Subject: Container ship for our plant's own sea route

Our plant sends its boxes to two deep-sea ports by road, and the lorries have to go. We want one ship a year, starting with one: a battery-electric, open-top container feeder of about 80 m that can sail, berth and leave with nobody on board.

Our boxes are 8,100 mm long (ISO 6346 length F), 2,438 mm wide and 2,591 mm high. It should take at least 90 of them, plus two 20 ft boxes, and 2,900 t in all. The berth takes 90 m of length and 16.5 m of breadth, and nothing may reach deeper than 7.5 m. It also sails empty, and we may not take in or discharge ballast water.

Normal speed is 6 to 7 knots, with at least 11 knots in hand. The longest leg is 25 nautical miles; at full power a fifth of the charge must be left. Please install 3,200 kW of thruster power in all on 1,000 V DC, which our service people know. The quay plug gives 690 V and 1,250 A, and recharging from one fifth to full may take five hours.

The quays have ordinary bollards 2 m behind the edge, and we won't fit anything to them. Nobody will be there to take a line. After any single electrical or thruster fault the ship must still drive and steer itself home.

It works all year in salt water. Lights must follow COLREG Annex I, and the anchors the class rules (equipment number 610).

The building yard cuts, rolls, forges and welds, and has machine shops, foundries, pipe benders, plastics moulders and electronics assemblers within reach. Marine machinery may be bought.

**Design reasoning**

**What the route asks**

Cargo fixes the hull, the empty voyage fixes how deep the thrusters lie, and the unmanned berth fixes the deck gear. Load cases are: 3,200 t on board; light ship with no ballast; 40 kPa of bow wave; full propeller torque; an arm stretched out level.

**Choices weighed**

| Question | Chosen | Loses |
|---|---|---|
| Rows of boxes | Five at 2,540 mm, with 1,050 mm double sides: 14.82 m over the shell | Six: 17.4 m, over the 16.5 m limit. Four: 80 boxes in the same holds, where 90 are asked |
| Batteries | On the tank top, 1.7 m up | On the main deck: 86 t × 6.3 m / 4,690 t takes 0.12 m off a GM of 0.46 m |
| Main drive | Two steerable pods | Shafts and rudders: little side force with the ship stopped |
| Bow thrusters | Tunnels half in the hull, half in a gondola below | Wholly in the hull: crown 1.83 m up, under 0.1 m of water when light |
| Lines ashore | Arms on board | Gear on the quay: ruled out |

**Holds and hull**

Three holds of two bays take 2, 4 and 4 tiers: 20 + 40 + 40 = 100 boxes. A short bay forward takes three 20 ft boxes. The aft hold is shallow because battery and switchboard rooms lie beneath it. Four tiers on 60 mm sleepers end at 12.1 m, so the rim is at 12 m. At the guides a box has 2,540 − 80 − 2,438 = 22 mm of play.

The rated stow is 36 t a box and 22 t in the top tier. All slots at that rating make 3,246 t, so the 3,200 t total governs.

The bottom rises in flat plates from a 2.6 m wide keel. Amidships the widest bottom panel is 1,087 mm in 15 mm plate: 0.053 × 1,087² / (2 × 15²) = 140 MPa at 5.3 m of draught. Wave pressure and the open hull's bending and twisting add to that, and aren't calculated yet. Keel, bow bottom and forefoot are 20 mm, most other shell 12 mm. All curved shell is single-curved, so it can be rolled. Rain in the open holds runs aft in five gutters to the pumps; plates between the rows keep it from surging.

**Thrust, from battery to blade**

| Axis | Needed or rated | Given |
|---|---|---|
| Pod propeller | 34.7 kNm at 240 rpm | 900 kW at 1,025 rpm = 8.4 kNm; × 47/11 = 35.8 kNm before losses |
| Tunnel propeller | 20.2 kNm at 320 rpm | 700 kW at 1,370 rpm = 4.9 kNm; × 47/11 = 20.8 kNm |
| Pod steering | 60 kNm rated; need to be tested | Two 11 kW motors through 510:1, about 84 kNm before losses |

Motors stand inboard, dry and reachable; a floating shaft with 12 kNm gear couplings leads down to the bevel gears. Tooth load is 34.7 / 0.2535 = 137 kN. Taper roller pairs locate both gear shafts and toroidal roller bearings let them float; lives of 21,000 h and more are estimates. Four 25 mm dowels on a 236 mm circle carry the torque to the hub: 74 kN each, 150 MPa. With 110 kN of thrust, 2.34 m under the stem's head, the 508 × 25 mm stem sees 59 MPa.

Pod blades also change pitch, from 20.5° astern to 29.5° ahead at 0.7 of the radius. One gear housing serves pods and tunnels.

**Energy and the single fault**

Twenty strings of 1,000 V × 340 Ah hold 6.8 MWh. Port and starboard have separate buses with a tie breaker, each feeding one pod and one tunnel thruster. Either half can therefore drive and steer.

**Berthing without hands**

Each end has one arm, two winches and two fairleads. An electromagnet takes the steel ferrule behind a line's eye. Three booms give 7.5 + 7.0 + 5.9 = 20.4 m from shoulder to wrist and fold side by side.

| Joint | Needed, level with 50 kg (estimate) | Rated / peak |
|---|---|---|
| Shoulder | 302 kNm | 300 / 400 |
| Elbow 1 | 89 kNm | 110 / 147 |
| Elbow 2 | 15 kNm | 30 / 40 |

Except at the wrists and the magnet, the arms' bolt rings hold the brakes by friction. At the shoulder's output, 24 M36 × 538 kN × 0.15 × 0.39 m = 755 kNm, against a brake of 200 N m × 3,000 = 600 kNm. A wrist's case ring has 4 M12 × 55 kN × 0.15 × 0.095 m = 3.1 kNm against 3.0 kNm, and its output ring 3.3 kNm, too close on a guessed friction: both need more bolts. A winch pulls 15.5 / 0.283 = 55 kN on its top layer.

The two 1,440 kg anchors hang in a well in the forefoot and drop straight down.

**Materials and making, for one ship**

One a year pays for no dies.

| Pieces | Material | Process and what it asks |
|---|---|---|
| Shell, decks, frames | S355 | Cut, rolled where curved, welded; floors and girders slot into each other |
| Booms, guides, stems | S355 | Sawn sections and pipe |
| Fore mast | Aluminium 5052-H32, strut 6061-T6 | Cut, rolled, welded; an acetal pad parts it from the steel |
| Gear housings, carriers, caps | Ductile iron | Sand-cast; 0.4 mm left on faces for grinding |
| Pitch hubs, hub caps | Phosphor bronze | Sand-cast, ground |
| Blades, tunnel propellers | Stainless steel 316 | Sand-cast; roots too thick for the foundry's bronze |
| Propeller and drive shafts, yokes | 42CrMo4 | Turned or sawn; shafts ground |
| Crank shoes | C45 | Sawn, milled, hardened, ground |
| Hatch gasket | EPDM | Cut from sheet |
| Stop boards | FR4 | Etched and assembled |

Bought: motors, gear sets, bearings, seals, arm drives, batteries, converters, pumps, sensors, doors, fairleads and ground tackle.

**Cables, hoses and pipes**

Power and signal trays run through both double sides, with sealed 240 mm transits in the tight webs. Arm cables pass through the hollow drives and booms; mast cables run mostly inside the masts. A swivel carries pitch oil and signals across the endlessly turning pod joint. Header tanks keep gear oil above sea pressure.

**Building and service**

Two equal midship blocks come first, then stern and bow. Battery racks and cabinets go in before the deck above closes. Hold bulkheads, guides and masts follow. Pods are built on the bench and lifted into their wells from below; tunnel units enter from the side. A 1,300 × 1,600 mm deck hatch passes a thruster motor upright, once the hatch's ladder is out. Battery modules come out through the room hatches.

**Check against the brief**

- Boxes: met, 100 plus three 20 ft.
- 2,900 t: met by estimate, 3,200 t.
- Length and breadth: met, 80.0 m, and 14.86 m over the side hatch's screws.
- Depth: met by estimate, at most 5.3 + 1.2 = 6.5 m at the skeg.
- Empty without ballast: met by estimate; 1.1 m of water over the tunnels, 1.4 m over the pod blades.
- 11 knots: to be tested. With an admiralty coefficient of 250 it takes 1,490 kW of the pods' 1,800 kW. The 6 to 7 knots need far less.
- 25 miles: to be tested with the speed. At 11 knots and full pod power, 2.27 h × 1.8 MW / 0.93 = 4.4 MWh of 5.4 MWh usable, which leaves 1.0 MWh for auxiliaries. That is with new batteries: before release, a sum must set how far they may fade.
- Thruster power and voltage: met, 2 × 900 + 2 × 700 = 3,200 kW on 1,000 V DC.
- Charging: met for time; 5.4 MWh / 1.49 MW = 3.6 h before losses. A way to plug in with nobody on board must still be designed, and the inlet, now to starboard, must move to the quay's side.
- Unmanned berthing: to be tested, above all the aft arm, which must pass over the 12 m rim and down to a low quay; its reach to a bollard 3.7 + 7.4 + 2.0 = 13.1 m abeam still has to be drawn out. The fore arm stands to port, for a quay on that side; the buyer has yet to say whether every berth lies so.
- Single fault: to be tested. Losing a pod or a bus leaves the other half. The aft deck's stop loop passes both aft converters, so it stops only the winches and the arm: if it stopped the steering too, one broken wire could lock both pods. The converters' drivers therefore have two groups, each with its own safe torque off, and each pod's steering obeys the pod's own stop button below deck. A failed arm, or a broken wire in a deck's loop, leaves that end without line handling; another way to moor must be designed.
- Lights: not met. The running lights comply, with the forward one 12.9 m over the main deck and the aft one just over 4.5 m higher, but the model has no anchor or not-under-command lights. Their places have to be worked out, below the masthead lights and in sight all round. On the aft pole, at the domes' height, each dome would hide 2 × asin(975 / 3,412) = 33° of the horizon, where a not-under-command light may lose 6°; forward, the mast itself is in the way.
- Anchors: met on paper, sized for equipment number 610: 1,920 kg × 0.75 = 1,440 kg each for high holding power, and 2 × 220 m of 34 mm grade 3 chain for the 440 m asked.
- Salt water: to be tested; paint, stainless liners and anodes protect it, and the anodes' seven-year life is an estimate.

Weak spots still open:

- The light ship was budgeted at 1,400 t; the piece-by-piece estimate is 1,490 t, which the draughts use and weighing must confirm.
- The shoulder slightly exceeds its continuous rating at full stretch: it needs a stronger drive or lighter booms.
- A winch drum's bolt ring slips at 23 kNm, before its 32 kNm brake does, until the bolts bear: dowels or a larger ring must be added. The ring of the drive's case, at 33 kNm, is too close and needs the same.
- A collision that renders a wrist brake can bend its bracket or the last boom's end plate; both must become thicker.
- The side hatch dips under water when laden, so it is opened only in dock; a warning plate is still missing.

design.py (build123d, millimetres) builds the pieces and their assembly, and ends with product, the parts list, where each made piece names the folder of its shop programs. Its other words: bodies: what moves as one, the first standing still; joins: how the copies of a body hold; joints: a tree, each at 0 in the pose drawn; loops: pins that close a linkage; couples: gears, screws, belts and cables; cables: drawn only; order: each copy with the way it comes from, and how far; show: about six seconds of the product at work; digs: goes into the ground; yearly: how many are made in a year; spec: the ratings, loads, sizes and flows of such a product; drives: what moves each axis; tools: tool points with their payload; balances: it walks, flies, swims or balances; tolerances: datums, sizes and fits that matter, by piece. Part 1 of 8:

FILE: design.py
"""An 80 m battery-electric, autonomous, open-top container ship. X forward, Y to port, Z up from the base line under the flat keel."""

import math
from collections import defaultdict
from contextlib import contextmanager
from functools import cache

from build123d import *


PORT, STARBOARD = 1, -1
SIDES = (PORT, STARBOARD)
ON_BASE = (Align.CENTER, Align.CENTER, Align.MIN)
CUT, KEEP = Mode.SUBTRACT, Mode.INTERSECT
FAR = 100000

# Plate: a panel is butt-welded from stock plates and stands here as one plate
SHELL, WEB, DECK, CAP, SEAT = 12, 15, 15, 20, 40
FOREFOOT = 20  # it takes the slamming
KEEL, BILGE_PLATE = 20, 15  # the flat keel; the rising bottom amidships. Their tapers at the butts are left out
FIT, PLAY = 0.1, 1  # play between plates that are welded, as on each side of one in its slot; round a pipe in its hole

# Moulded form: the inside of the shell. The lines under water are flats and single curves
# Light (1,490 t) it draws 2.5 m aft and 1.8 m forward, and with every slot holding an empty box 2.8 and 2.1 m. Even light, 1.1 m of water lies over the tunnels' crowns and 1.4 m over the pods' tips
# The rated stow is 36 t a box, and 22 t in the top tier. With 3,200 t it draws 5.3 and 5.0 m, and 6.4 m over the skeg; GM is 0.46 m, the area under GZ 0.09 m rad to 30 degrees and 0.16 to 40,
# and the holds' rim stays dry to 45 degrees. One flooded wing heels it 6 degrees. The boxes stand here as they do part way through loading, empty
HALF = 7400
BASE = KEEL
BILGE_Y, BILGE_Z = 1300, 1650  # the bottom rises straight from the edge of a flat keel to the chine
DEADRISE = math.atan2(BILGE_Z - BASE, HALF - BILGE_Y)
BOW_START, STEM = 57200, 78900
BOW_R = ((STEM - BOW_START) ** 2 + HALF ** 2) / (2 * HALF)
PAINT_LINE, SLOT_LOW, SLOT_HIGH, KNUCKLE, RIM, HOOD_TOP = 8500, 8900, 10000, 11300, 12000, 14200
SLOT_AFT, SLOT_FORE, SLOT_RAKE, SLOT_CLEAR = 4200, 71000, 600, 800
BULB, KNEE_Z = 500, 3200
STRAKES = {  # bottom z and how far the bow lies forward there, then the same at the top
    "forefoot": (BASE, -4500, 2000, BULB),
    "bulb": (2000, BULB, 2300, BULB),
    "shelf": (2300, BULB, KNEE_Z, -1000),
    "flare": (KNEE_Z, -1000, PAINT_LINE, 0),
    "band": (PAINT_LINE, 0, KNUCKLE, 0),
}
CHEEK_AFT, CHEEK_IN = 0.35, 0.4  # lean of the hood's cheeks, per mm of height
CHEEK_WAY, ROOF_WAY = (-CHEEK_AFT, -CHEEK_IN, 1), (-1.8, 0.23, 1)  # the straight lines of cheek and roof. Both rise from the knuckle, and they run into each other within 12 degrees
HOOD_FOOT, HOOD_SHOULDER, HOOD_PEAK, HOOD_BLENDS = (61200, RIM), (65000, 14900), (72200, 15750), (2500, 4000)  # the hood's top edge, in x and z; its radii at foot and shoulder
HOOD_RIM, HOOD_RIM_AFT, HOOD_OPEN, TRANSOM_CAP = 200, 64400, 68200, 400  # the fore mast's platform lies sunk behind the peak, and runs aft as a rim along each cheek
STERN_Z, RUN_R, DUCKTAIL, DUCKTAIL_Z = 1700, 90000, 600, 2700
KEEL_DROP, SKEG_TOE, SKEG_FORE = 1200, 15500, 19000  # skeg and gondola reach this far under the base line, and the ship docks on them

# Framing
FRAME = 2080
BLOCK, WING_TANK = 8 * FRAME, 4 * FRAME  # a midship block; a compartment of the double side
STERN_BULKHEAD, BATTERY_BULKHEAD, STACK_FRAME, ROOM_WALL, AFT_BUTT, BOW_BUTT = (k * FRAME for k in (3, 5, 7, 8, 11, 27))
THRUSTER_BULKHEAD, COLLISION_BULKHEAD, PEAK_FRAME = 65520, 74880, 76960
WALL = 6350
MANHOLE, DOOR, TRANSIT = (600, 400), (1800, 700), 240
LONGITUDINAL, CARLING, DECK_GIRDER, STRINGER = 200, 400, 500, 500  # the stiffeners of the inner decks, the drain holes in flat bars and the handrails are left out
SIDE_LONGITUDINAL, WING_BAR = 3000, 120  # the height of the lowest bar on shell and hold wall; the width of those above it
WING_BARS, WALL_BARS = (5100, 5900, 7200), (8700, 9400, 10100, 11400)  # on both; on the hold wall alone, whose panels then buckle at 220 MPa and carry 50 in sagging
SLOT_BARS = (SLOT_LOW - WEB, SLOT_HIGH)  # they edge the slot
BOW_STRINGERS, BOW_STRINGER_AFT, BOW_STRINGER_END = range(3900, 7200, 800), 59200, 450  # 160 MPa under 40 kPa of bow wave; where one begins and ends on the deck line
COLLISION_WEBS, COLLISION_WEB_Z = (750, -750), 1000  # with the peak flooded, 230 MPa in the bulkhead
COFFERDAM_FLATS = (3200, 4700, 6400, 9000)  # they tie its two bulkheads into one girder
TRAY_Y, TRAY_Z = 6880, (7500, 7100)  # power above, signals below
STAY, POST, SILL = 250, 250, 150
PILLAR = (250, 20)  # under the aft hold's container corners: 780 kN in heave, 75 MPa. The same bar stiffens the battery rooms' bulkheads
TRANSOM_STAY = (500, 300)  # its depth at foot and head
WING, KNUCKLE_R = 550, 150  # the bow frames' edges are knuckled forward, to stand square to the shell

# Cargo: containers of ISO 668 width and height. The holds take ISO 6346 length F, the forward bay 20 ft boxes (ISO 668 1CC)
BOX_L, SHORT_BOX_L, BOX_W, BOX_H = 8100, 6058, 2438, 2591
CASTING, CORRUGATION, FLUTE = (178, 162, 118), 278, 36
ROW, CELL, SHORT_CELL, TIE, COFFERDAM, BAY_GAP = 2540, 8176, 6125, 273, 1065, 1090
GUIDE_LEG, CELL_GUIDE, SIDE_GUIDE, GUIDE_SLOPE, GUIDE_RISE = 150, (80, 5), 40, 60, 600  # a box has 22 mm of play across
GUIDE_HEAD, GUIDE_LAND = 240, 3  # the wedge on a guide; the flat on top of a bevel
TIE_L, TIE_WALL, TIE_DROP = ROW - 20, 6, 20  # the pipe between two frames, one to a row, and its axis under their top
BRACE, BRACE_PAD = 150, (500, 200)  # at 0.2 g a full bay puts 140 MPa into the braces, and 130 into the posts, which a web joins in pairs
TANK_TOP = 1700
LOWER_DECK, MAIN_DECK, SHELTER_DECK = TANK_TOP + BOX_H, 8000, 10800
TOP_TIER = TANK_TOP + 3 * BOX_H
GIRDERS = tuple(ROW * k for k in (-1.5, -0.5, 0.5, 1.5))
PILLARS = (*GIRDERS, WALL - 200, 200 - WALL)
STIFFENERS = tuple(side * ROW * k / 2 for k in range(1, 5) for side in SIDES)  # upright, on the bulkheads of battery and switchboard rooms
ROWS = tuple(ROW * k for k in range(-2, 3))
BOTTOM_LONGITUDINALS = tuple(side * ROW * k / 6 for k in (1, 5, 7, 11, 13, 15) for side in SIDES)
BOW_LONGITUDINALS = BOTTOM_LONGITUDINALS[:-2]
FLAT_LONGITUDINALS = tuple(ROW * k for k in (-2.5, -2, -0.5, 0, 0.5, 2, 2.5))
TRANSOM_STRINGERS = (3000, 4300, 5400)
SLEEPER, LIMBER, GUTTER = (400, 60), 150, 380  # the corner castings stand on sleepers, which lie across the girders; rain runs aft in the gutters between their lengths
SLEEPER_L = (WALL - 2.5 * GUTTER) / 3
GUTTERS = tuple(k * (SLEEPER_L + GUTTER) for k in range(-2, 3))
WASH_PLATE = 1500  # four part each hold into five lanes, each with its gutter: loose water in a long hold then costs 0.03 m of GM
HOLD_L = 2 * CELL + TIE
HOLD_END = STERN_BULKHEAD + 3 * HOLD_L + 2 * COFFERDAM
BAY_AFT, BAY_FORE, BAY_HALF = HOLD_END + BAY_GAP, HOLD_END + BAY_GAP + SHORT_CELL, 1.5 * ROW
HOLDS = [(x, x + HOLD_L, 2, 5, tiers) for x, tiers in zip(range(STERN_BULKHEAD, HOLD_END, HOLD_L + COFFERDAM), (2, 4, 4))] + [(BAY_AFT, BAY_FORE, 1, 3, 1)]  # aft end, fore end, bays, rows, tiers
HOLD_FLOOR, BAY_PANEL = TANK_TOP + 2 * BOX_H, HOLD_L / 2
ROOM_H = BOX_H - DECK
BOW_FLOORS = (28 * FRAME, 29 * FRAME, 30 * FRAME, 31 * FRAME)
HOOD_FRAMES = (70200, 73320)
SIDE_HATCH, HATCH_FRAME, HATCH_THREAD, GASKET = (5250, 6300, 1700, 2600), 100, 24, (5, 4)  # middle x and z, width, height; the gasket free and squeezed
DECK_HATCH, ROOM_HATCH, COFFERDAM_HATCH, COOLER_HOLE = (1300, 1600), (800, 800), (1100, 800), 500  # a deck hatch passes a thruster's motor, a cofferdam's its pumps
HATCH_BOLT_PITCH, HATCH_CORNER = 125, 300
TANK_MANHOLE, WING_MANHOLES = (2.5 * FRAME, ROW / 4), {"aft": [7.5 * FRAME], "midship": [2.5 * FRAME, 2.5 * FRAME + WING_TANK], "bow": [27.5 * FRAME]}  # into the double bottom; into the double side. Amidships from a block's aft end
MANHOLES = {  # into the space under the lower deck, the aft double bottom and the forepeak
    "aft lower deck": [(4.5 * FRAME, side * 5500) for side in SIDES], "aft tank top": [(k * FRAME + 1500, side * 3300) for k in (7, 10) for side in SIDES], "bow mooring deck": [(COLLISION_BULKHEAD + 450, 0)],
}
AIR_PIPE, AIR_Y, PEAK_AIR_PIPE = 60, WALL + 250, (76650, 0)
AIR_PIPES = {  # x, and the deck under which the space lies; each pipe is welded into the decks that it passes
    "aft": [(4.5 * FRAME, LOWER_DECK), (19300, MAIN_DECK), (19900, TANK_TOP)], "midship": [(7000, MAIN_DECK), (7600, TANK_TOP), (7000 + WING_TANK, MAIN_DECK)], "bow": [(BOW_BUTT + 400, MAIN_DECK)],
}
PLATFORM_Y, LADDER_WELL, POD_LADDER_Y, BOW_LADDER_Y = {"aft": 7100, "bow": 4900}, (700, 700), 4400, -ROW
HATCHES = {
    "aft mooring deck": [(5280, 1300)], "bow mooring deck": [(66330, 0)],
    "aft lower deck": [(k * FRAME + 1400, side * 5500) for k in (6, 9) for side in SIDES], "bow lower deck": [(x, side * 5200) for x in (61360, 63900) for side in SIDES],
}
DOORS, DOOR_Z = {"stern bulkhead": (5600, -5600), "thruster bulkhead": (3900,)}, LOWER_DECK + SILL + DOOR[0] / 2
COOLERS = {"aft": (21370, ROW), "bow": (66300, ROW / 3)}  # both pairs lie deep under the light waterline
DECK_SCUPPER, BOW_SCUPPERS = (300, 80), range(57500, 73000, 3000)  # one lies ahead of each web, flush with the main deck
SCUPPER, DISCHARGE_X, DISCHARGE_Y, DISCHARGE_Z = (6950, HOLD_FLOOR + 80, 110), 200, 5400, 9850
SHORE_INLET, SHORE_CABLE = (5600, -5300), (-4300, 6350)
HOLD_PUMP, HOLD_SUCTIONS, HOLD_SUCTION_Z, HOLD_DISCHARGE = (5220, 2550), (120, GUTTERS[-2], GUTTERS[-1] + 120), HOLD_FLOOR + 52, (4500, TRAY_Y)  # the aft hold's pumps stand in the pod room; each suction has a non-return valve

# Where the thrusters stand
POD_X, POD_Y, POD_Z = 3120, 3200, 0
WELL, WELL_TOP = 2400, STERN_Z + 650
TUNNELS, TUNNEL_Z, TUNNEL_PITCH = (68640, 71760), -150, 3120  # they lie half in the hull and half in a gondola under it, so that they stay deep when the ship is light
TUNNEL_D, TUNNEL_WALL, SADDLE_Y, SADDLE_TOP = 1790, 20, 700, TUNNEL_Z + 1800
TUNNEL_R = TUNNEL_D / 2 + TUNNEL_WALL
KEEL_GAP = math.sqrt(TUNNEL_R ** 2 - TUNNEL_Z ** 2) + FIT  # from a tunnel's axis to the keel plates that butt on it
GONDOLA, GONDOLA_HALF, PLATING = (60000, 67000, 72800, 74800), 1600, 25  # tail, both ends of its parallel sides, and nose; how far the shell's outside lies under the moulded form
MIDDLE_CAN, GRID_Y, SCOOP_FOOT = 2 * GONDOLA_HALF, GONDOLA_HALF - 60, 85  # a scoop begins this high over the base line
SEA_INLET = (900, 60, 5)  # the gondola floods freely, and is the bow coolers' sea chest: its inlets' length, width and count
STEM_D, STEM_WALL = 508, 25
ANODE, HULL_ANODES = (500, 130, 75), [(x, side * y) for x in (800, 5400) for y in (1900, 4500) for side in SIDES]
BILGE_ANODE_Y = 2 * ROW  # in all the ship has 624 kg of anodes, which give 17 A for seven years
BILGE_ANODES = {"aft": (15000, 17500, 20000), "midship": tuple(BLOCK * k / 12 for k in range(1, 12, 2)), "bow": (58500, 61000, 63500)}

# Fasteners: coarse pitch, clearance hole, across flats, head height
THREAD = {3: (0.5, 3.2, 5.5, 2), 6: (1, 6.6, 10, 4), 8: (1.25, 9, 13, 5.3), 12: (1.75, 13.5, 18, 7.5), 16: (2, 17.5, 24, 10), 20: (2.5, 22, 30, 12.5), 24: (3, 25, 36, 15), 30: (3.5, 33, 46, 18.7), 36: (4, 39, 55, 22.5)}
STOCK = {  # the lengths of bolts that the yard keeps
    ("Bolt", 12): (30,), ("Bolt", 20): (65,), ("Bolt", 24): (55, 90, 120), ("Bolt", 30): (70,), ("Bolt", 36): (100,),
    ("Stainless screw", 12): (35,), ("Screw", 16): (50,), ("Screw", 20): (110,), ("Stainless bolt", 8): (30,), ("Stainless bolt", 24): (70, 300),
}
GRIND = 0.4  # stock on cast faces; they are ground, since the mill is too small for them
SHRINK, HEAVY, RUN, CLOSE = 0.06, 0.08, 0.1, 0.04  # on the diameter: interference of a liner, and of a hub; play of a pilot, and of a close one
INNER_FIT, OUTER_FIT = 0.03, 0.02  # interference of a bearing's rings, m5 and M7; they take 0.04 of its C3 clearance
CORD, REBATE, GROOVE, SEATING = 10, 8, 13, 0.5  # O-rings: cord, depth in a face (20% squeeze), width, and how far a rebate's wall presses the ring in

# Gear pod, shared by pods and tunnel thrusters. X is the propeller's axis, Z the stem's. Bolt rings: count, circle, thread
BARREL_D, BARREL_L, BARREL_BORE, CAST_WALL, CAST_FLANGE = 760, 660, 630, 35, 55
NECK_TOP, NECK_FLANGE = 560, 660
END_RING, NECK_RING, NECK_SEAT = 636, 470, NECK_TOP - REBATE  # the O-rings' bores; the floor of the neck's recess
END_BOLTS, NECK_BOLTS, SEAL_BOLTS, HUB_BOLTS, TIE_BOLTS = (8, 700, 20), (12, 592, 24), (6, 340, 12), (8, 236, 24), (4, 510, 24)
CARTRIDGE_BOLTS, INPUT_SEAL_BOLTS, COVER_BOLTS, SHAFT_END_BOLTS = (12, 415, 16), (12, 350, 12), (8, 370, 16), (6, 108, 16)
HOUSING_THREAD, CARTRIDGE_THREAD, CARRIER_THREAD, COVER_THREAD, SHAFT_END_THREAD, TIE_THREAD, HEAD_THREAD = 36, 28, {12: 24, 16: 34}, 24, 34, 45, 56  # depths
# At a pod's rated 34.7 kNm the teeth carry 137 kN. L10: the pinion's toroidal bearing, C 1530 kN under 178 kN, 21,000 h; its taper pair, C 1340 kN under 107 kN of thrust, 22,000 h;
# the tail's pair, under 115 kN and 110 kN of propeller thrust, 31,000 h. Each shaft is located by its taper pair, and floats in its toroidal bearing
FRONT_BEARING, PINION_BEARING, TAPER_PAIR = (190, 290, 75), (180, 320, 112), (150, 320, 164)  # ISO 15: C 3038, C 3236; ISO 355: two 31330, matched face to face
CONES = 150  # the taper pair's width over its inner rings, which lie midway between the cups' faces
CONE_SET, SEAT_MOUTH = (TAPER_PAIR[2] - CONES) / 2, 6  # the mouth of each carrier's seat centres the shaft seal, or the oil union's case
CARRIER, SPIGOT, FAIRING_FLANGE, FAIRING_D = 50, 15, 30, 640
POD_END = BARREL_L / 2 + CARRIER
PINION_TEETH, WHEEL_TEETH, CONE_IN, CONE_OUT = 11, 47, 212, 295
WHEEL_SEAT, WHEEL_AFT, WHEEL_FORE, LINER_SEAT, SEAL_D, OIL_BORE = 180, -190, -40, 200, 220, 60
SPINDLE_SEAT, BEARING_SLEEVE = (63, 40), (216, 14)  # in the shaft's tail: diameter, depth; between wheel and front bearing: diameter, wall
SHAFT_FLANGE, SHAFT_NOSE, PILOT = (290, 50), 600, (120, 10)
CARTRIDGE_D, CARTRIDGE_LOW, CARTRIDGE_FLANGE, SHIM, COVER_D = 380, 305, (450, 25), 2, 410  # shim, bearing sleeve and wheel spacer are ground to suit, which sets the mesh
PINION_SEATS, LOCK_NUT, INPUT_SEAL_D, DRIVE_D = (320, 740), (195, 24, 2), 130, 110  # DIN 981 KM 30: outside, height, pitch
COUPLING_L, COUPLING_D, COUPLING_TEETH, COUPLING_GAP = 120, 150, (24, 10, 86), 2  # a hub; its teeth: count, width, tip radius
WHEEL_KEY, DRIVE_KEY = (45, 25, 140, 15, 10.4), (28, 16, 100, 10, 6.4)  # DIN 6885 A: width, height, length, depth in shaft and in hub
DOWELS, DOWEL_L, DOWEL_DEPTHS = (4, HUB_BOLTS[1], 25), 60, (32, 29)  # they carry the propeller's torque; depths in shaft and hub
SPACER_D, SPACER_WALL, DRAIN, SPOT_FACE = 210, 12, 20, (50, 0.5)
HUB_D, HUB_L, HUB_WALL, HUB_CAP_D, HUB_CAP_NOSE = 640, 230, 42, 626, 430
BLADE_X = SHAFT_NOSE + HUB_L
TRUNNION, COLLAR, COLLAR_IN, COLLAR_OUT, PALM_D, PALM_IN, PALM_OUT = 200, 250, 205, 240, 230, 302, 345
ROOT_RING, ROOT_GROOVE_D, ROOT_GROOVE_Z = 182, 183, 264  # 15% squeeze
CRANK, CRANK_PIN, PITCH_RANGE, SHOE = 70, 50, 25, (70, 80, 50)
CRANK_FACE, CRANK_END, SHOE_WASHER, SHOE_BOLT = 151, 100.8, (56, 5), (16, 24)  # radii in the hub; ISO 7094 washer; thread and its depth
STROKE = CRANK * math.sin(math.radians(PITCH_RANGE))
YOKE_D, YOKE_L, YOKE_CORE, ROD_THREAD, ROD_NUT, OIL_TUBE = 290, 130, 190, (48, 3), (78, 48), 30
PROPELLER_PITCH, TUNNEL_BLADE_ANGLE, TUNNEL_PROPELLER = 2200, 24, 1750
BLADE_SET = 20  # at mid-stroke the blades stand this far under their design pitch: at 0.7 R they go from 20.5 degrees astern to 29.5 ahead
POD_BLADE = ((335, 210, 125), (450, 400, 82), (600, 590, 54), (770, 690, 36), (920, 640, 25), (1030, 450, 18), (1097, 160, 13))  # radius, chord, thickness
TUNNEL_BLADE = ((280, 300, 84), (480, 400, 56), (680, 560, 34), (880, 660, 18))
BLADE_EDGE = 8
OIL_PIPE, PIPE_HOLE, PIPE_X, PIPE_Y, PIPE_Z = 12, 13.5, -208, 22, 240  # the way of the pitch oil pipes and the stroke encoder's cable through neck and tail carrier; they pass the cartridge's flange in glands

# Steering gear and motors; heights over the well top
MOUNT, SLEW_H, SLEW_LIFT, STEERING_DISC, STEERING_TOP = (2220, 60), 100, 10, (1370, 70), 450
SLEW_IN, SLEW_RACE, MODULE, RING_TEETH, STEER_TEETH = 1080, 1240, 14, 102, 17
STEER_R = MODULE * (RING_TEETH + STEER_TEETH) / 2
HEAD_D, HEAD_L, STEM_BORE, STEM_LINER, STEM_SEAL = 680, 180, 320, 700, (780, 50)
LINER_FLANGE, LINER_BOLTS, LINER_THREAD, STEM_SHOULDER = (770, 18), (8, 735, 8), 13, (600, CAP)  # the liner is bolted to a ring under the stem's head: its bore and thickness
STEM_WAY, RING_LIP, SWIVEL_SPIGOT = STEM_D - 2 * STEM_WALL, (10, 6), 20  # pilots centre the stem in its seal: seal case, slewing ring, disc, swivel, stem head
WELL_PLATE, WELL_RING, WELL_THREAD, RACE_THREAD, STEM_SEAL_BOLTS = 50, 2040, 32, 42, (8, 850, 12)
DISC_Z = MOUNT[1] + SLEW_LIFT + SLEW_H
WELL_GIRDER = WELL_TOP - REBATE - WELL_PLATE - STERN_Z
STEERING_CASE, CASE_FLANGE, SWIVEL_D, SWIVEL_SEAT, SWIVEL_BOLTS, HOSE_X = 2000, 25, 420, 560, (4, 480, 12), -820
WELL_BOLTS, RACE_BOLTS, RING_BOLTS, HEAD_BOLTS, MOTOR_BOLTS, STEER_BOLTS = (12, 2145, 24), (20, 1150, 20), (12, 1310, 24), (20, 600, 24), (8, 1080, 24), (6, 350, 20)
MOTOR_D, MOTOR_FLANGE, MOTOR_SHAFT, ROTOR_D = 980, (1150, 50), 210, 590
POD_MOTOR_L, TUNNEL_MOTOR_L = 1600, 1300
OIL_PORT_Z, OIL_PORT_X, SEAL_PORT = TUNNEL_Z + 1150, 680, 130
OIL_TANK, TANK_Y, TANK_Z = (500, 600, 300), 2700, {"aft": 10300, "bow": 9700}  # the header tanks feed the input seals' cases, and keep the gear oil 0.25 bar or more over the sea; the stems stay dry
TANK_HOSE = {"aft": STERN_BULKHEAD - WEB - 150, "bow": THRUSTER_BULKHEAD + 180}
POD_MOTOR_Z, TUNNEL_MOTOR_Z = WELL_TOP + STEERING_TOP + SEAT - POD_Z, SADDLE_TOP - TUNNEL_Z
PINION_TOP, MOTOR_SPIGOT = 1188, 8

# Mooring arms and winches. A drive: case flange and its bolts, gear case, motor, output flange and its bolts.
DRIVES = {
    "large": ((1000, 60), (48, 930, 24), (820, 330), (320, 420), (860, 80), (24, 780, 36)),
    "medium": ((720, 50), (24, 660, 24), (580, 260), (240, 330), (560, 70), (20, 490, 30)),
    "small": ((500, 40), (10, 450, 24), (390, 200), (180, 260), (380, 60), (14, 320, 24)),
    "wrist": ((220, 18), (4, 190, 12), (150, 90), (110, 130), (140, 30), (8, 100, 12)),
    "winch": ((500, 40), (6, 450, 20), (390, 200), (280, 380), (380, 60), (6, 320, 20)),
}
HOLLOW = 50
BOOMS = (  # between axes, tube height, width and wall, from axis to tube, lug thickness at root and tip, drive at root and tip
    (7500, 500, 300, 10, 750, 40, 40, "large", "medium"),
    (7000, 400, 300, 8, 500, 30, 30, "medium", "small"),
    (5900, 250, 150, 6, 450, 20, 15, "small", "wrist"),
)
PEDESTAL, TURRET_T, SHOULDER_H = (864, 16, 1220), 60, 1050
KNUCKLE_PLATES, BAND_INSET = ((15, 8), (10, 6), (8, 0)), 10  # a band and a second cheek box each lug in; their thickness at each boom's root and tip. 190 MPa at the slew drive's peak
TURRET_BOX = (450, 520, 150, 20)  # radius, foot, depth, wall
TURRET_THREAD = 36  # depth; the shoulder drive's holes are blind, as the band is welded on behind them
BRACKET_T, BRACKET_R, BRACKET_REACH, BRACKET_HEEL, BRACKET_H, BRACKET_W = 12, 25, 190, 80, 190, 240
ARMS = {"aft": (4900, -3700), "fore": (67500, 3050)}  # each lies folded across the ship; the fore one stands on the side of the quay, which it reaches over the top deck, down to 4.1 m above the keel
AFT_WINCH, FORE_WINCH, WINCH_H, STAND_T = (1700, 4300), (69400, 2300), 700, 30
ROPE, DRUM_D, DRUM_L, DRUM_FLANGE, AXLE, AXLE_L, AXLE_BOLTS = 32, 406, 480, (900, 20), 80, 170, (4, 230, 16)
CLEAT, CLEAT_BOLTS = (150, 800), (-330, -110, 110, 330)  # the bearing stand is bolted, so that drum and drive come out
CONNECTOR, EYE = (90, 330, 140, 20, 125), 900  # the steel ferrule behind a line's eye: shank and its length; stop collar and pole plate, their thickness, and how far the plate stands from the collar's back
BOLLARDS, BOLLARD_H, BOLLARD_GIRDER = ((2700, 5700), (66300, 4900)), 700, 160  # a grid of girders lies under each post's wall
FAIRLEAD, FAIRLEAD_Z, FOUNDATION = (400, 300, 60), {"aft": MAIN_DECK + WINCH_H + 250, "fore": 9200}, 300  # diameter, length, and how far its lip stands out
THROAT, BELL_R, COLLAR_Z = 94, 100, 27  # the winch draws the ferrule into the throat, until its collar stops in the bell
FAIRLEAD_BEAMS = (69050, 69450)

# Ground tackle, for equipment number 610. The shell has no hawse: the anchors stow in a well in the forefoot, and drop straight down
WELL_FORE, WELL_HALF, WELL_ROOF = 76750, 800, 2600
HAWSE, HAWSE_PIPE, LOCKER, LOCKER_TUBE, SPURLING = (75900, 400), (324, 10), (74000, 1400), (1016, 10, 3600), 200
CHAIN, CHAIN_HEAP, CHAIN_RUN, ANCHOR_DROP = 64, 3000, math.dist(HAWSE, LOCKER), 200000  # the 34 mm chain is drawn as a rope of its weight, and as a heap in its locker
LOCKER_Z = MAIN_DECK - DECK - SEAT - LOCKER_TUBE[2]
GYPSY_R, GYPSY_Z, WINDLASS_CABLE = 3.5 * CHAIN, 520, (73800, 545)
FLUKES, CROWN, SHANK = (1060, 160), (1400, 560, 320), (190, 130, 700)  # length and thickness; width, thickness and height; the shank's section, and its head over the flukes' tips

# Masts
LEG_FOOT, LEG_HEAD, LEG_Y, LEG_TOP, LEG_W = (1500, 6100), (1500, 3300), (6735, 5300), 19100, 480
BEAM_X, BEAM_Z, BEAM = 2200, 17300, (900, 350, 8)
DOME_Y, DOME_D, DOME_H, DOME_BOLTS, WINGLET_TIP = 3400, 1950, 2750, (4, 560, 20), 2950
ANTENNA_RAIL, MAST_PAD = (140, 4700, 25), 5
WHIPS, RECEIVERS, WHIP_L = (-2250, -750, 750, 2250), (-1500, 150, 1500), 7000
FORE_MAST_X, MAST_H, SHELF_H, RADAR_H = 69750, 7500, 4900, 3350
MAST_HALF, MAST_SIDE_R, MAST_WAY, MAST_LIP = 650, 4500, (-0.14, -0.04, 1), 10  # its section is a lens: half width at the foot, radius, the lean of its straight lines, and how far the sides stand over front and back
MAST_BACK = ((-1300, 0), (-800, 3300), (-2000, MAST_H))  # three points of an arc, in x and z
MAST_FRONT, MAST_TOE, MAST_FLARE = 800, 1900, 2200  # the front sweeps forward to its toe from this height down
MAST_NECK = ((-350, SHELF_H), (-1000, MAST_H))
STRUT, STRUT_HEAD, STRUT_LEAN = (200, 150, 8), 2850, 40
MAST_FOOT = ((-1500, 680), (-600, 820), (600, 820), (3500, 260))  # half its outline
MAST_BOLTS = [(x, side * y) for x, y in ((-1200, 600), (-400, 740), (400, 740), (1200, 610), (2400, 370), (3400, 190)) for side in SIDES]
MAST_KNEE, KNEE_Y = (1500, 350, 60), (120, 250)  # under the gallery: reach, depth at root and tip; where these and the radar's knees stand
HORN, BEAM_LIGHT = (FORE_MAST_X, -1200), 290
# COLREG Annex I: the forward masthead light is 12.9 m over the main deck, the aft one 4.5 m higher, and the side lights are under half that height
FORE_LIGHT, SIDE_LIGHT, LIGHT_POLE, STERN_LIGHT, LIGHT_HOLE = 1600, 2000, 7800, 900, 22  # up the mast's upper front, and up a leg's fore strip
DISC_X, DISC_D, DISC_H, GALLERY_D, GALLERY_H, RIM_WALL = -600, 3400, 280, 2900, 420, 6
CAMERA_X, RADAR_X, SENSOR_BOLTS = 300, 2100, (4, 440, 8)

# Electrics
UNIT, UNIT_H, ANCHOR = (760, 2400), 2150, 12
ANCHORS = [(x * (UNIT[0] / 2 + 40), y * (UNIT[1] / 2 - 150)) for x in SIDES for y in SIDES]
UNIT_Y, RISER_Y, LANE_Y, BOW_LANE_Y = 1700, 3600, 4100, 3150
UNIT_X = {k: k * FRAME + (720 if k * FRAME in (STERN_BULKHEAD, BATTERY_BULKHEAD, STACK_FRAME) else 480) for k in range(3, 11)}  # each stands at the aft end of its bay, and has 950 mm or more before its doors
PUMP, PUMP_Y, PUMP_X = (1150, 400, 270), 4000, [hold[1] + COFFERDAM / 2 for hold in HOLDS[:2]]  # its height; the reach and height of its nozzles
SUCTION_Y, SUCTION_Z, BILGE_PUMPS = PUMP_Y, TANK_TOP + PUMP[2], {"aft": (1000, ROW / 4), "bow": (66250, 0)}  # the battery rooms are drained by the pumps next to them
GAS_PIPE, DUCT, DUCT_Z = (-200, UNIT_H - 70), 100, 3300  # a rack's gas pipe; each battery room has a fresh-air duct and an exhaust, which pass one transit
VENTS = {"aft": [(UNIT_X[k] - 150, WALL + 280) for k in (5, 10)], "bow": [(59900, 5750), (65035, 5750)]}
VENT, LOUVRE_Z, VENT_WAY = (500, 280), 11500, (620, 480)  # a trunk leads up to the rim; the middle of its louvre; its opening in the shelter deck
SWITCH_ROOM = ("Motor inverter", "Auxiliary converter", "Transformer", "Switchboard", "Cooling skid", "Navigation rack", "Fire suppression skid")
WATER_COOLED = ("Motor inverter", "Auxiliary converter", "Transformer", "Shore converter")  # in charging, 45 kW go to the box cooler
FACING_AFT = BOW_RACKS_AFT, BOW_RACKS_FORE, TUNNEL_INVERTER_X = 61500, 64785, 64640  # in the bow these face the row behind them, across an aisle of 1000 mm or more
OUTFIT = {  # piece, x, y
    "aft tank top": [("Battery string", UNIT_X[k], side * UNIT_Y) for side in SIDES for k in range(5, 11)],
    "aft lower deck": [(piece, UNIT_X[k], side * UNIT_Y) for side in SIDES for k, piece in enumerate(SWITCH_ROOM, 3)] + [("Shore converter", UNIT_X[10], -UNIT_Y)],
    "bow tank top": [("Battery string", x, side * UNIT_Y) for side in SIDES for x in (59300, BOW_RACKS_AFT, 62880, BOW_RACKS_FORE)],
    "bow lower deck": [(piece, x, side * UNIT_Y) for side in SIDES for piece, x in (("Cooling skid", 58940), ("Switchboard", 60800), ("Auxiliary converter", 62880), ("Motor inverter", TUNNEL_INVERTER_X))],
}
BOX, BOX_WALL, BOX_EARS, BOX_EAR_T, BOX_SCREWS = (300, 220, 120), 4, 340, 16, (270, 190)
BUTTON_Y, BUTTON_D, BUTTON_NUT = 60, 22, 7  # IEC 60947-5-1 mounting hole
BOARD, BOARD_CORNER, BOARD_HOLES, BOARD_POST, TERMINAL_X, TERMINAL_Y = (140, 90, 1.6), 3, (130, 80), 12, 45, 39
CONTROL_BOXES = {"stern bulkhead": [(POD_Y + 1500, 5600), (-POD_Y - 1500, 5600), (-2000, 9300)], "thruster bulkhead": [(2200, 5600), (-2200, 5600)], "bay end wall": [(1800, 9300)]}


def anchor_holes(deck):
    return [(x + u, y + v) for _, x, y in OUTFIT[deck] for u, v in ANCHORS]


def box_holes(wall):
    return [(y + side * BOX_EARS / 2, z) for y, z in CONTROL_BOXES[wall] for side in SIDES]


def transits(wall):
    """Where cables pass a deck (x, y), a bulkhead (y, z) or a side wall (x, z)."""
    risers = lambda deck: [(x, math.copysign(RISER_Y, y)) for _, x, y in OUTFIT[deck]]
    suctions = [(side * SUCTION_Y, SUCTION_Z) for side in SIDES]
    return {
        "aft tank top": [(UNIT_X[10] - 60, side * RISER_Y) for side in SIDES],
        "aft lower deck": risers("aft tank top"),
        "bow lower deck": risers("bow tank top") + [(x, side * y) for x, y in VENTS["bow"] for side in SIDES],
        "aft mooring deck": [ARMS["aft"], (STERN_BULKHEAD - 400, -2000), (AFT_WINCH[0] + 1200, 2500), (AFT_WINCH[0] + 1200, -2500), (3000, LEG_Y[0]), (3000, -LEG_Y[0]), SHORE_INLET,
                             *[(x, side * y) for x, y in (HOLD_DISCHARGE, (TANK_HOSE["aft"], TANK_Y)) for side in SIDES]],
        "bow mooring deck": [ARMS["fore"], (BAY_FORE + 400, 1800), (FORE_MAST_X, 0), (FORE_WINCH[0] - 1200, 1200), (FORE_WINCH[0] - 1200, -1200), *[(x, side * y) for x, y in ((TANK_HOSE["bow"], TANK_Y), WINDLASS_CABLE) for side in SIDES]],
        "stern bulkhead": [(side * y, 5600) for side in SIDES for y in (POD_Y, LANE_Y)] + [SHORE_CABLE],
        "thruster bulkhead": [(side * y, 5600) for side in SIDES for y in (900, BOW_LANE_Y)] + suctions,
        "bow battery wall": suctions,
        "centre wall": [(UNIT_X[k], 5600) for k in (6, 4)],
        "aft hold wall": [(UNIT_X[8], 6200), (UNIT_X[9], 6200)] + [(x, DUCT_Z) for x, _ in VENTS["aft"]],
        "midship bulkhead": [(side * PUMP_Y, 5600) for side in SIDES] + suctions,
    }.get(wall, [])


# ---------------------------------------------------------------- moulded form (the port half)

def prism(plane, points, length=FAR, both=True):
    with BuildPart() as block:
        with BuildSketch(plane):
            Polygon(*points, align=None)
        extrude(amount=length, both=both)
    return block.part


def between(x0=-FAR, x1=FAR, z0=-FAR, z1=FAR, y0=-FAR):
    return Solid.make_box(x1 - x0, FAR - y0, z1 - z0, Plane((x0, y0, z0)))


def plan_solid(z, shift, way):
    """The deck line at height z, drawn out along way."""
    with BuildPart() as body:
        with BuildSketch(Plane.XY.offset(z)):
            with BuildLine():
                Polyline((STEM + shift, 0), (-HALF, 0), (-HALF, HALF), (BOW_START + shift, HALF))
                TangentArc((BOW_START + shift, HALF), (STEM + shift, 0), tangent=(1, 0))
            make_face()
        extrude(amount=Vector(way).length, dir=way)
    return body.part


@cache
def envelope():
    """What bilge, stern and transom leave of the hull."""
    with BuildPart() as body:
        with BuildSketch(Plane.XZ):
            with BuildLine():
                Polyline((AFT_BUTT, BASE), (FAR, BASE), (FAR, 2 * RIM), (0, 2 * RIM), (0, DUCKTAIL_Z), (-DUCKTAIL, STERN_Z), (STERN_BULKHEAD, STERN_Z))
                RadiusArc((STERN_BULKHEAD, STERN_Z), (AFT_BUTT, BASE), -RUN_R)
            make_face()
        extrude(amount=2 * HALF, both=True)
        with BuildSketch(Plane.YZ):
            Polygon((BILGE_Y, BASE), (BILGE_Y, -BILGE_Z), (3 * HALF, -BILGE_Z), (3 * HALF, BILGE_Z), (HALF, BILGE_Z), align=None)
        extrude(amount=2 * FAR, both=True, mode=CUT)
    return body.part


@cache
def strake_solid(name):
    z0, shift0, z1, shift1 = STRAKES[name]
    return plan_solid(z0, shift0, (shift1 - shift0, 0, z1 - z0)) & envelope()


@cache
def hood_solids():
    """Cheek and roof. Both are drawn out from the deck line's circle, so they meet in a plane through its centre."""
    centre, apart = Vector(BOW_START, HALF - BOW_R, KNUCKLE), Vector(CHEEK_WAY) - Vector(ROOF_WAY)
    seam = Plane(centre, z_dir=(Vector(CHEEK_WAY) + Vector(ROOF_WAY)).cross(apart.cross(Vector(0, 0, 1))))
    rise = HOOD_PEAK[1] + CAP - KNUCKLE
    with BuildPart() as cheek:
        add(plan_solid(KNUCKLE, 0, Vector(CHEEK_WAY) * rise))
        split(bisect_by=seam, keep=Keep.BOTTOM)
        add(between(x0=0, y0=0), mode=KEEP)
    with BuildPart() as roof:
        with BuildSketch(Plane(centre)):
            Circle(BOW_R)
        extrude(amount=Vector(ROOF_WAY).length * rise, dir=ROOF_WAY)
        split(bisect_by=seam)
        add(between(x0=0, y0=0), mode=KEEP)
    return cheek.part, roof.part


@cache
def half_hull():
    return Part() + [strake_solid(name) for name in STRAKES] + hood_solids()


def whole(half, plane):
    """The section of both halves, as a sketch."""
    with BuildSketch() as section:
        add(half)
        mirror(about=plane)
    return section.sketch


@cache
def station(x):
    """The hull's section at x, in y and z."""
    plane = Plane.YZ.offset(x)
    return whole([plane.to_local_coords(f) for f in (Face.make_rect(FAR, FAR, plane) & half_hull()).faces()], Plane.YZ)


@cache
def waterline(z):
    plane = Plane.XY.offset(z)
    return whole([plane.to_local_coords(f) for f in (Face.make_rect(2 * FAR, FAR, plane) & half_hull()).faces()], Plane.XZ)


@cache
def buttock(y, x1=FAR):
    """The hull's section at y, in x and z, aft of x1."""
    plane = Plane.XZ.offset(-y)
    return Sketch([plane.to_local_coords(f) for f in (Face.make_rect(2 * x1, FAR, plane) & half_hull()).faces()])


def frame_section(x):
    """The section that a frame ending at x fills: that of its narrower face."""
    return station(x + 3 * FIT if x > BOW_BUTT else x - WEB - 3 * FIT if x < AFT_BUTT else AFT_BUTT + FRAME)


def bottom_at(y):
    """The height at which an upright bar or girder at y stands on the bottom."""
    return BASE + max(0, abs(y) + WEB / 2 - BILGE_Y) * math.tan(DEADRISE)


def flare_shift(z):
    z0, shift0, z1, shift1 = STRAKES["flare"]
    return shift0 + (shift1 - shift0) * (z - z0) / (z1 - z0)


def half_breadth(x, z):
    return (station(x) & Edge.make_line((0, z, 0), (FAR, z, 0))).bounding_box().max.X


def cant(x, y, shift=0):
    """The angle from athwartships at which a plate through x, y meets the bow squarely."""
    return math.degrees(math.atan2(x - BOW_START - shift, y - HALF + BOW_R))


def cant_section(place):
    """The section that a canted plate fills; place: the plate's, with its aft face at z = 0."""
    plane = Plane(Pos(X=3 * FIT) * place * Pos(Z=WEB))
    return Sketch([plane.to_local_coords(f) for f in (Face.make_rect(FAR, FAR, plane) & half_hull()).faces()])


# ---------------------------------------------------------------- sketch features

def area(u0, u1, v0, v1, mode=Mode.ADD, r=0):
    with Locations(((u0 + u1) / 2, (v0 + v1) / 2)):
        RectangleRounded(abs(u1 - u0), abs(v1 - v0), r, mode=mode) if r else Rectangle(abs(u1 - u0), abs(v1 - v0), mode=mode)


def ovals(points, size=MANHOLE):
    with Locations(*points):
        SlotOverall(*size, rotation=90, mode=CUT)


def rounds(points, d):
    with Locations(*points):
        Circle(d / 2, mode=CUT)


def both(*points):
    return [(side * u, v) for u, v in points for side in SIDES]


def slots(places, v0, v1):
    for u in places:
        area(u - WEB / 2 - FIT, u + WEB / 2 + FIT, v0, v1, CUT)


def notches(heights, u0, u1):
    """For level plates and bars, whose undersides are at these heights."""
    for v in heights:
        area(u0, u1, v - FIT, v + WEB + FIT, CUT)


def panel(length, width, t):
    with BuildPart() as plate:
        with BuildSketch():
            area(0, length, 0, width)
        extrude(amount=t)
    return plate.part


def outlined(points, t):
    with BuildPart() as plate:
        with BuildSketch():
            Polygon(*points, align=None)
        extrude(amount=t, dir=(0, 0, 1))
    return plate.part


# ---------------------------------------------------------------- rolled shell plates

def rolled(faces, side=PORT, t=SHELL):
    """Plating on faces of the moulded form; its edges stand square to it, as they are cut."""
    with BuildPart() as plate:
        add(Solid.thicken(Shell(faces) if len(faces) > 1 else faces[0], t))
    return plate.part if side == PORT else mirror(plate.part, Plane.XZ)


def outboard(solid):
    return [f for f in solid.faces() if f.normal_at().Y > 0.02]


BILGE = Plane((0, BILGE_Y, BASE), x_dir=(1, 0, 0), z_dir=(0, -math.sin(DEADRISE), math.cos(DEADRISE)))


def is_bilge(face):
    return face.geom_type == GeomType.PLANE and (face.normal_at() + BILGE.z_dir).length < 1e-6


def tunnel_ways(shift=(0, 0, 0), play=0):
    return [Solid.make_cylinder(TUNNEL_R + play, 4 * HALF, Plane(Vector(x, -2 * HALF, TUNNEL_Z) + shift, x_dir=(0, 0, -1), z_dir=(0, 1, 0))) for x in TUNNELS]


def forefoot_openings():
    """The fore tunnel's is shifted, so that it passes both faces of the slanting plate; ahead of it lies the anchors' well."""
    well = [(COLLISION_BULKHEAD, -WELL_HALF), (WELL_FORE, -WELL_HALF), (WELL_FORE, WELL_HALF), (COLLISION_BULKHEAD, WELL_HALF)]
    return [tunnel_ways((-0.2 * FOREFOOT, 0, 0.85 * FOREFOOT), 0.25 * FOREFOOT)[1], prism(Plane.XY, well, WELL_ROOF, False)]


def slot_outline():
    return [(SLOT_AFT, SLOT_HIGH), (SLOT_AFT + SLOT_RAKE, SLOT_LOW), (SLOT_FORE - SLOT_RAKE / 3, SLOT_LOW), (SLOT_FORE, SLOT_HIGH)]


def scuppers(places_, z=0):
    with Locations(*[(x, MAIN_DECK + DECK_SCUPPER[1] / 2 - z) for x in places_]):
        SlotOverall(*DECK_SCUPPER, mode=CUT)


def bow_scuppers():
    with BuildPart() as ways:
        with BuildSketch(Plane.XZ):
            with Locations(*[(x, MAIN_DECK + DECK_SCUPPER[1] / 2 + 1) for x in BOW_SCUPPERS]):
                Rectangle(*DECK_SCUPPER)
        extrude(amount=-2 * HALF)
    return ways.solids()


def bow_strake(name, side):
    openings = {"forefoot": forefoot_openings(), "band": [prism(Plane.XZ, slot_outline())],
                "flare": [prism(Plane.XZ, [(BOW_BUTT - FRAME, 0), (BOW_BUTT - FRAME, KNEE_Z + 1), (STEM, KNEE_Z + SHELL), (STEM, 0)]), *bow_scuppers()]}  # room for the shelf's edge
    faces = [f for f in outboard(strake_solid(name) & between(x0=BOW_BUTT)) if not is_bilge(f)]
    return rolled(Shell(faces).cut(*openings[name]).faces() if name in openings else faces, side, FOREFOOT if name == "forefoot" else SHELL)


def up_bilge(y):
    return (y - BILGE_Y) / math.cos(DEADRISE)


def bilge(x0, x1, t, coolers=()):
    """The rising bottom is flat; one plate serves both sides."""
    faces = next(f for f in (strake_solid("forefoot") & between(x0, x1)).faces() if is_bilge(f)).cut(*tunnel_ways((0, 0, t), FIT)).faces()
    with BuildPart() as plate:
        extrude(BILGE.to_local_coords(max(faces, key=lambda f: f.area)), amount=t, dir=(0, 0, 1))
        for x, y in coolers:
            pegs([(x, up_bilge(y))], COOLER_HOLE, 0, t, CUT)
    return plate.part


def hood_plate(k, side):
    """Cheek or roof, cut away above the hood's top edge."""
    with BuildPart() as opening:
        with BuildSketch(Plane.XZ) as outline:
            Polygon((0, RIM), HOOD_FOOT, HOOD_SHOULDER, HOOD_PEAK, (STEM, HOOD_PEAK[1]), (STEM, 2 * RIM), (0, 2 * RIM), align=None)
            for (x, _), radius in zip((HOOD_FOOT, HOOD_SHOULDER), HOOD_BLENDS):
                fillet([v for v in outline.vertices() if abs(v.X - x) < 1], radius)
        extrude(amount=FAR, both=True)
    faces = outboard((hood_solids()[k] & between(x0=BOW_BUTT)) - opening.part)
    return rolled([f for f in faces if f.geom_type != GeomType.PLANE or abs(f.normal_at().X) < 1e-6], side)


def make_port_forefoot(): return bow_strake("forefoot", PORT)
def make_starboard_forefoot(): return bow_strake("forefoot", STARBOARD)
def make_bulb_strake(): return bow_strake("bulb", PORT)  # it stands upright, and is turned over for starboard
def make_port_shelf_strake(): return bow_strake("shelf", PORT)
def make_starboard_shelf_strake(): return bow_strake("shelf", STARBOARD)
def make_port_flare_strake(): return bow_strake("flare", PORT)
def make_starboard_flare_strake(): return bow_strake("flare", STARBOARD)
def make_port_band_strake(): return bow_strake("band", PORT)
def make_starboard_band_strake(): return bow_strake("band", STARBOARD)
def make_port_hood_cheek(): return hood_plate(0, PORT)
def make_starboard_hood_cheek(): return hood_plate(0, STARBOARD)
def make_port_hood_roof(): return hood_plate(1, PORT)
def make_starboard_hood_roof(): return hood_plate(1, STARBOARD)
def make_bow_bilge(): return bilge(BOW_BUTT, FAR, KEEL)
def make_stern_bilge(): return bilge(0, AFT_BUTT, SHELL, [COOLERS["aft"]])
def make_bilge_strake(): return panel(BLOCK, up_bilge(HALF), BILGE_PLATE)


def make_stern_run():
    half = strake_solid("forefoot") & between(x1=AFT_BUTT)
    return rolled((half + mirror(half, Plane.XZ)).faces().filter_by(GeomType.CYLINDER))


# ---------------------------------------------------------------- flat shell panels

GUNWALE = math.hypot(1, CHEEK_IN) * (RIM - KNUCKLE)
CAP_EDGE = HALF - CHEEK_IN * (RIM - KNUCKLE)
STERN_GAP = 4  # the flat stops short of the run's edge

def make_bottom_panel(): return panel(BLOCK, 2 * BILGE_Y, KEEL)
def make_bulwark_strake(): return panel(BLOCK, SLOT_LOW - PAINT_LINE, SHELL)
def make_sheer_strake(): return panel(BLOCK, KNUCKLE - SLOT_HIGH, SHELL)
def make_gunwale_strake(): return panel(BLOCK, GUNWALE, SHELL)
def make_aft_gunwale_strake(): return panel(AFT_BUTT, GUNWALE, SHELL)
def make_rim_cap(): return panel(BLOCK, CAP_EDGE - WALL, CAP)
def make_transom_cap(): return panel(TRANSOM_CAP, 2 * WALL, CAP)
def make_ducktail_plate(): return panel(math.hypot(DUCKTAIL, DUCKTAIL_Z - STERN_Z), 2 * HALF, SHELL)


def make_bow_slot_bar():
    """It follows the deck line along the slot's lower edge."""
    with BuildPart() as bar:
        with BuildSketch():
            with Locations((BOW_START, HALF - BOW_R - FIT)):
                Circle(BOW_R)
                Circle(BOW_R - WING_BAR, mode=CUT)
            area(BOW_START, SLOT_FORE, 0, HALF, KEEP)
            area(BOW_BUTT, BOW_START, HALF - FIT - WING_BAR, HALF - FIT)
        extrude(amount=WEB)
    return bar.part


def make_side_panel():
    with BuildPart() as plate:
        with BuildSketch():
            area(0, BLOCK, 0, PAINT_LINE - BILGE_Z)
            scuppers([x + DECK_SCUPPER[0] for x in frames_of(0, 7)], BILGE_Z)
        extrude(amount=SHELL)
    return plate.part


def make_aft_rim_cap():
    with BuildPart() as plate:
        with BuildSketch():
            area(0, AFT_BUTT, WALL, CAP_EDGE)
            rounds([(3000, LEG_Y[0]), *VENTS["aft"]], TRANSIT)
        extrude(amount=CAP)
    return plate.part


def keel_plate(x0, x1, coolers=()):
    with BuildPart() as plate:
        with BuildSketch():
            add(whole([Pos(Z=-BASE) * f for f in strake_solid("forefoot").faces().filter_by(Plane.XY).sort_by(Axis.Z)[:1]], Plane.XZ))
            area(x0, x1, -HALF, HALF, KEEP)
            for x, y in coolers:
                rounds([(x, side * y) for side in SIDES], COOLER_HOLE)
        extrude(amount=KEEL, dir=(0, 0, 1))
    return plate.part


def make_bow_bottom(): return keel_plate(BOW_BUTT, TUNNELS[0] - KEEL_GAP, [COOLERS["bow"]])
def make_tunnel_bottom(): return keel_plate(TUNNELS[0] + KEEL_GAP, TUNNELS[1] - KEEL_GAP)
def make_peak_bottom(): return keel_plate(TUNNELS[1] + KEEL_GAP, STEM)


def hatch_opening():
    area(HATCH_FRAME - SIDE_HATCH[2] / 2, SIDE_HATCH[2] / 2 - HATCH_FRAME, HATCH_FRAME - SIDE_HATCH[3] / 2, SIDE_HATCH[3] / 2 - HATCH_FRAME, CUT, HATCH_CORNER - HATCH_FRAME)


def hatch_bolts():
    r, (w, h) = HATCH_CORNER - HATCH_FRAME / 2, (size / 2 - HATCH_CORNER for size in SIDE_HATCH[2:])
    row = lambda half: [HATCH_BOLT_PITCH * k for k in range(-int(half // HATCH_BOLT_PITCH), int(half // HATCH_BOLT_PITCH) + 1)]
    corner = [(w + r * math.cos(math.radians(a)), side * (h + r * math.sin(math.radians(a)))) for a in (35, 70) for side in SIDES]
    return both(*[(w + r, v) for v in row(h)], *corner) + [(u, side * (h + r)) for u in row(w) for side in SIDES]


def aft_side(hatch):
    with BuildPart() as plate:
        with BuildSketch():
            add(buttock(HALF - 1e-3, AFT_BUTT))
            area(-FAR, AFT_BUTT, 0, PAINT_LINE, KEEP)
            rounds([SCUPPER[:2]], SCUPPER[2] + 2 * FIT)
            scuppers([x + DECK_SCUPPER[0] for x in frames_of(0, 10)])
            if hatch:
                with Locations(SIDE_HATCH[:2]):
                    hatch_opening()
                    rounds(hatch_bolts(), THREAD[16][1])
        extrude(amount=SHELL, dir=(0, 0, 1))
    return plate.part


def make_port_quarter_panel(): return aft_side(False)
def make_starboard_quarter_panel(): return aft_side(True)


def hatch_plate(t, opening=True, holes=True):
    with BuildPart() as plate:
        with BuildSketch():
            RectangleRounded(*SIDE_HATCH[2:], HATCH_CORNER)
            if opening:
                hatch_opening()
            if holes:
                rounds(hatch_bolts(), THREAD[16][1])
        extrude(amount=t)
    return plate.part


def make_side_hatch(): return hatch_plate(SHELL, opening=False)  # under water when laden; it is opened in dock
def make_side_hatch_gasket(): return hatch_plate(GASKET[0])


def make_side_hatch_frame():
    with BuildPart() as frame:
        add(hatch_plate(SEAT, holes=False))
        pegs(hatch_bolts(), 16, SEAT, SEAT - HATCH_THREAD, CUT)
        pegs(hatch_bolts(), 16 - THREAD[16][0], SEAT, SEAT - HATCH_THREAD - 2 * THREAD[16][0], CUT)
    return frame.part


def make_aft_band_strake():
    with BuildPart() as plate:
        with BuildSketch():
            area(0, AFT_BUTT, PAINT_LINE, KNUCKLE)
            Polygon(*slot_outline(), align=None, mode=CUT)
        extrude(amount=SHELL, dir=(0, 0, 1))
    return plate.part


def make_stern_flat():
    with BuildPart() as plate:
        with BuildSketch():
            area(-DUCKTAIL, STERN_BULKHEAD - STERN_GAP, -HALF, HALF)
            rounds([(POD_X, side * POD_Y) for side in SIDES], 900)
        extrude(amount=SHELL)
    return plate.part


def make_transom():
    with BuildPart() as plate:
        with BuildSketch():
            add(station(WEB))
            area(-HALF, HALF, STERN_Z, RIM - CAP, KEEP)
            area(-WALL, WALL, RIM - CAP - 1, RIM)
            rounds(both((AFT_WINCH[1], FAIRLEAD_Z["aft"])), FAIRLEAD[0] + 2 * PLAY)
            with Locations(*both((1500, MAIN_DECK + 105), (5700, MAIN_DECK + 105), (6880, MAIN_DECK + 105))):  # freeing ports
                SlotOverall(700, 200, mode=CUT)
        extrude(amount=SHELL, dir=(0, 0, 1))
    return plate.part


def make_skeg():
    with BuildPart() as plate:
        with BuildSketch():
            Polygon((STERN_BULKHEAD + 300, STERN_Z), (STERN_BULKHEAD + 1200, -KEEL_DROP), (SKEG_TOE, -KEEL_DROP), (SKEG_FORE, 0), (SKEG_FORE, STERN_Z), align=None)
            run = buttock(1).edges().filter_by(GeomType.CIRCLE).sort_by(SortBy.LENGTH)[-1]
            with Locations(run.arc_center):
                Circle(RUN_R + SHELL + FIT, mode=CUT)
        extrude(amount=SEAT, dir=(0, 0, 1))
    return plate.part


# ---------------------------------------------------------------- double bottom

FLOOR_TOP = TANK_TOP - DECK
HALF_LAP = 1400
FLOOR_MANHOLES = (0, *(side * ROW * k / 3 for k in (3, 5) for side in SIDES))
INNER_GIRDER, OUTER_GIRDER = GIRDERS[2:]
RUN_BARS = BOTTOM_LONGITUDINALS[::2]


def bow_longitudinals(x):
    """The outermost end at the thruster bulkhead, where others begin in the girders' lines; the rest end at the first tunnel frame."""
    return () if x > TUNNEL_FRAMES[0] else BOW_LONGITUDINALS[:-2] + GIRDERS if x > THRUSTER_BULKHEAD else BOW_LONGITUDINALS


def bottom_notches(bars, section):
    for y in bars:
        slots([y], 0, max(section.bounding_box().min.Y, bottom_at(y)) + LONGITUDINAL)


def run_longitudinal(x1, y):
    with BuildPart() as bar:
        with BuildSketch():
            add(buttock(y + WEB / 2))
            add(Pos(Y=LONGITUDINAL) * buttock(y + WEB / 2), mode=CUT)
            area(STERN_BULKHEAD, x1, 0, DUCKTAIL_Z, KEEP)
        extrude(amount=WEB, dir=(0, 0, 1))
    return bar.part


def floor_plate(x):
    """Where the double bottom is too low to enter, the tank top is slot-welded to it."""
    with BuildPart() as plate:
        with BuildSketch():
            add(frame_section(x))
            area(-HALF, HALF, 0, FLOOR_TOP, KEEP)
            slots(GIRDERS, 0, HALF_LAP)
            bottom_notches(BOW_LONGITUDINALS if x > BOW_BUTT else BOTTOM_LONGITUDINALS, frame_section(x))
            if AFT_BUTT < x <= BOW_BUTT:
                slots(ROWS, FLOOR_TOP - LONGITUDINAL, TANK_TOP)
            for y in FLOOR_MANHOLES:
                bottom = max(frame_section(x).bounding_box().min.Y, bottom_at(y))
                if FLOOR_TOP - bottom > MANHOLE[0] + 250:
                    ovals([(y, (bottom + FLOOR_TOP) / 2)])
        extrude(amount=WEB, dir=(0, 0, 1))
    return plate.part


def girder_plate(x0, x1, frames, y):
    with BuildPart() as plate:
        with BuildSketch():
            add(buttock(y + WEB / 2))
            area(x0, x1, 0, FLOOR_TOP, KEEP)
            slots([x - WEB / 2 for x in frames], HALF_LAP, TANK_TOP)
            ovals([(x - FRAME / 2, max(950, (bottom_at(y) + FLOOR_TOP) / 2)) for x in frames if x > STACK_FRAME])
        extrude(amount=WEB, dir=(0, 0, 1))
    return plate.part


def frames_of(first, last):
    return [k * FRAME for k in range(first, last + 1)]


def make_floor(): return floor_plate(AFT_BUTT + FRAME)
def make_floor_6(): return floor_plate(6 * FRAME)
def make_floor_7(): return floor_plate(7 * FRAME)
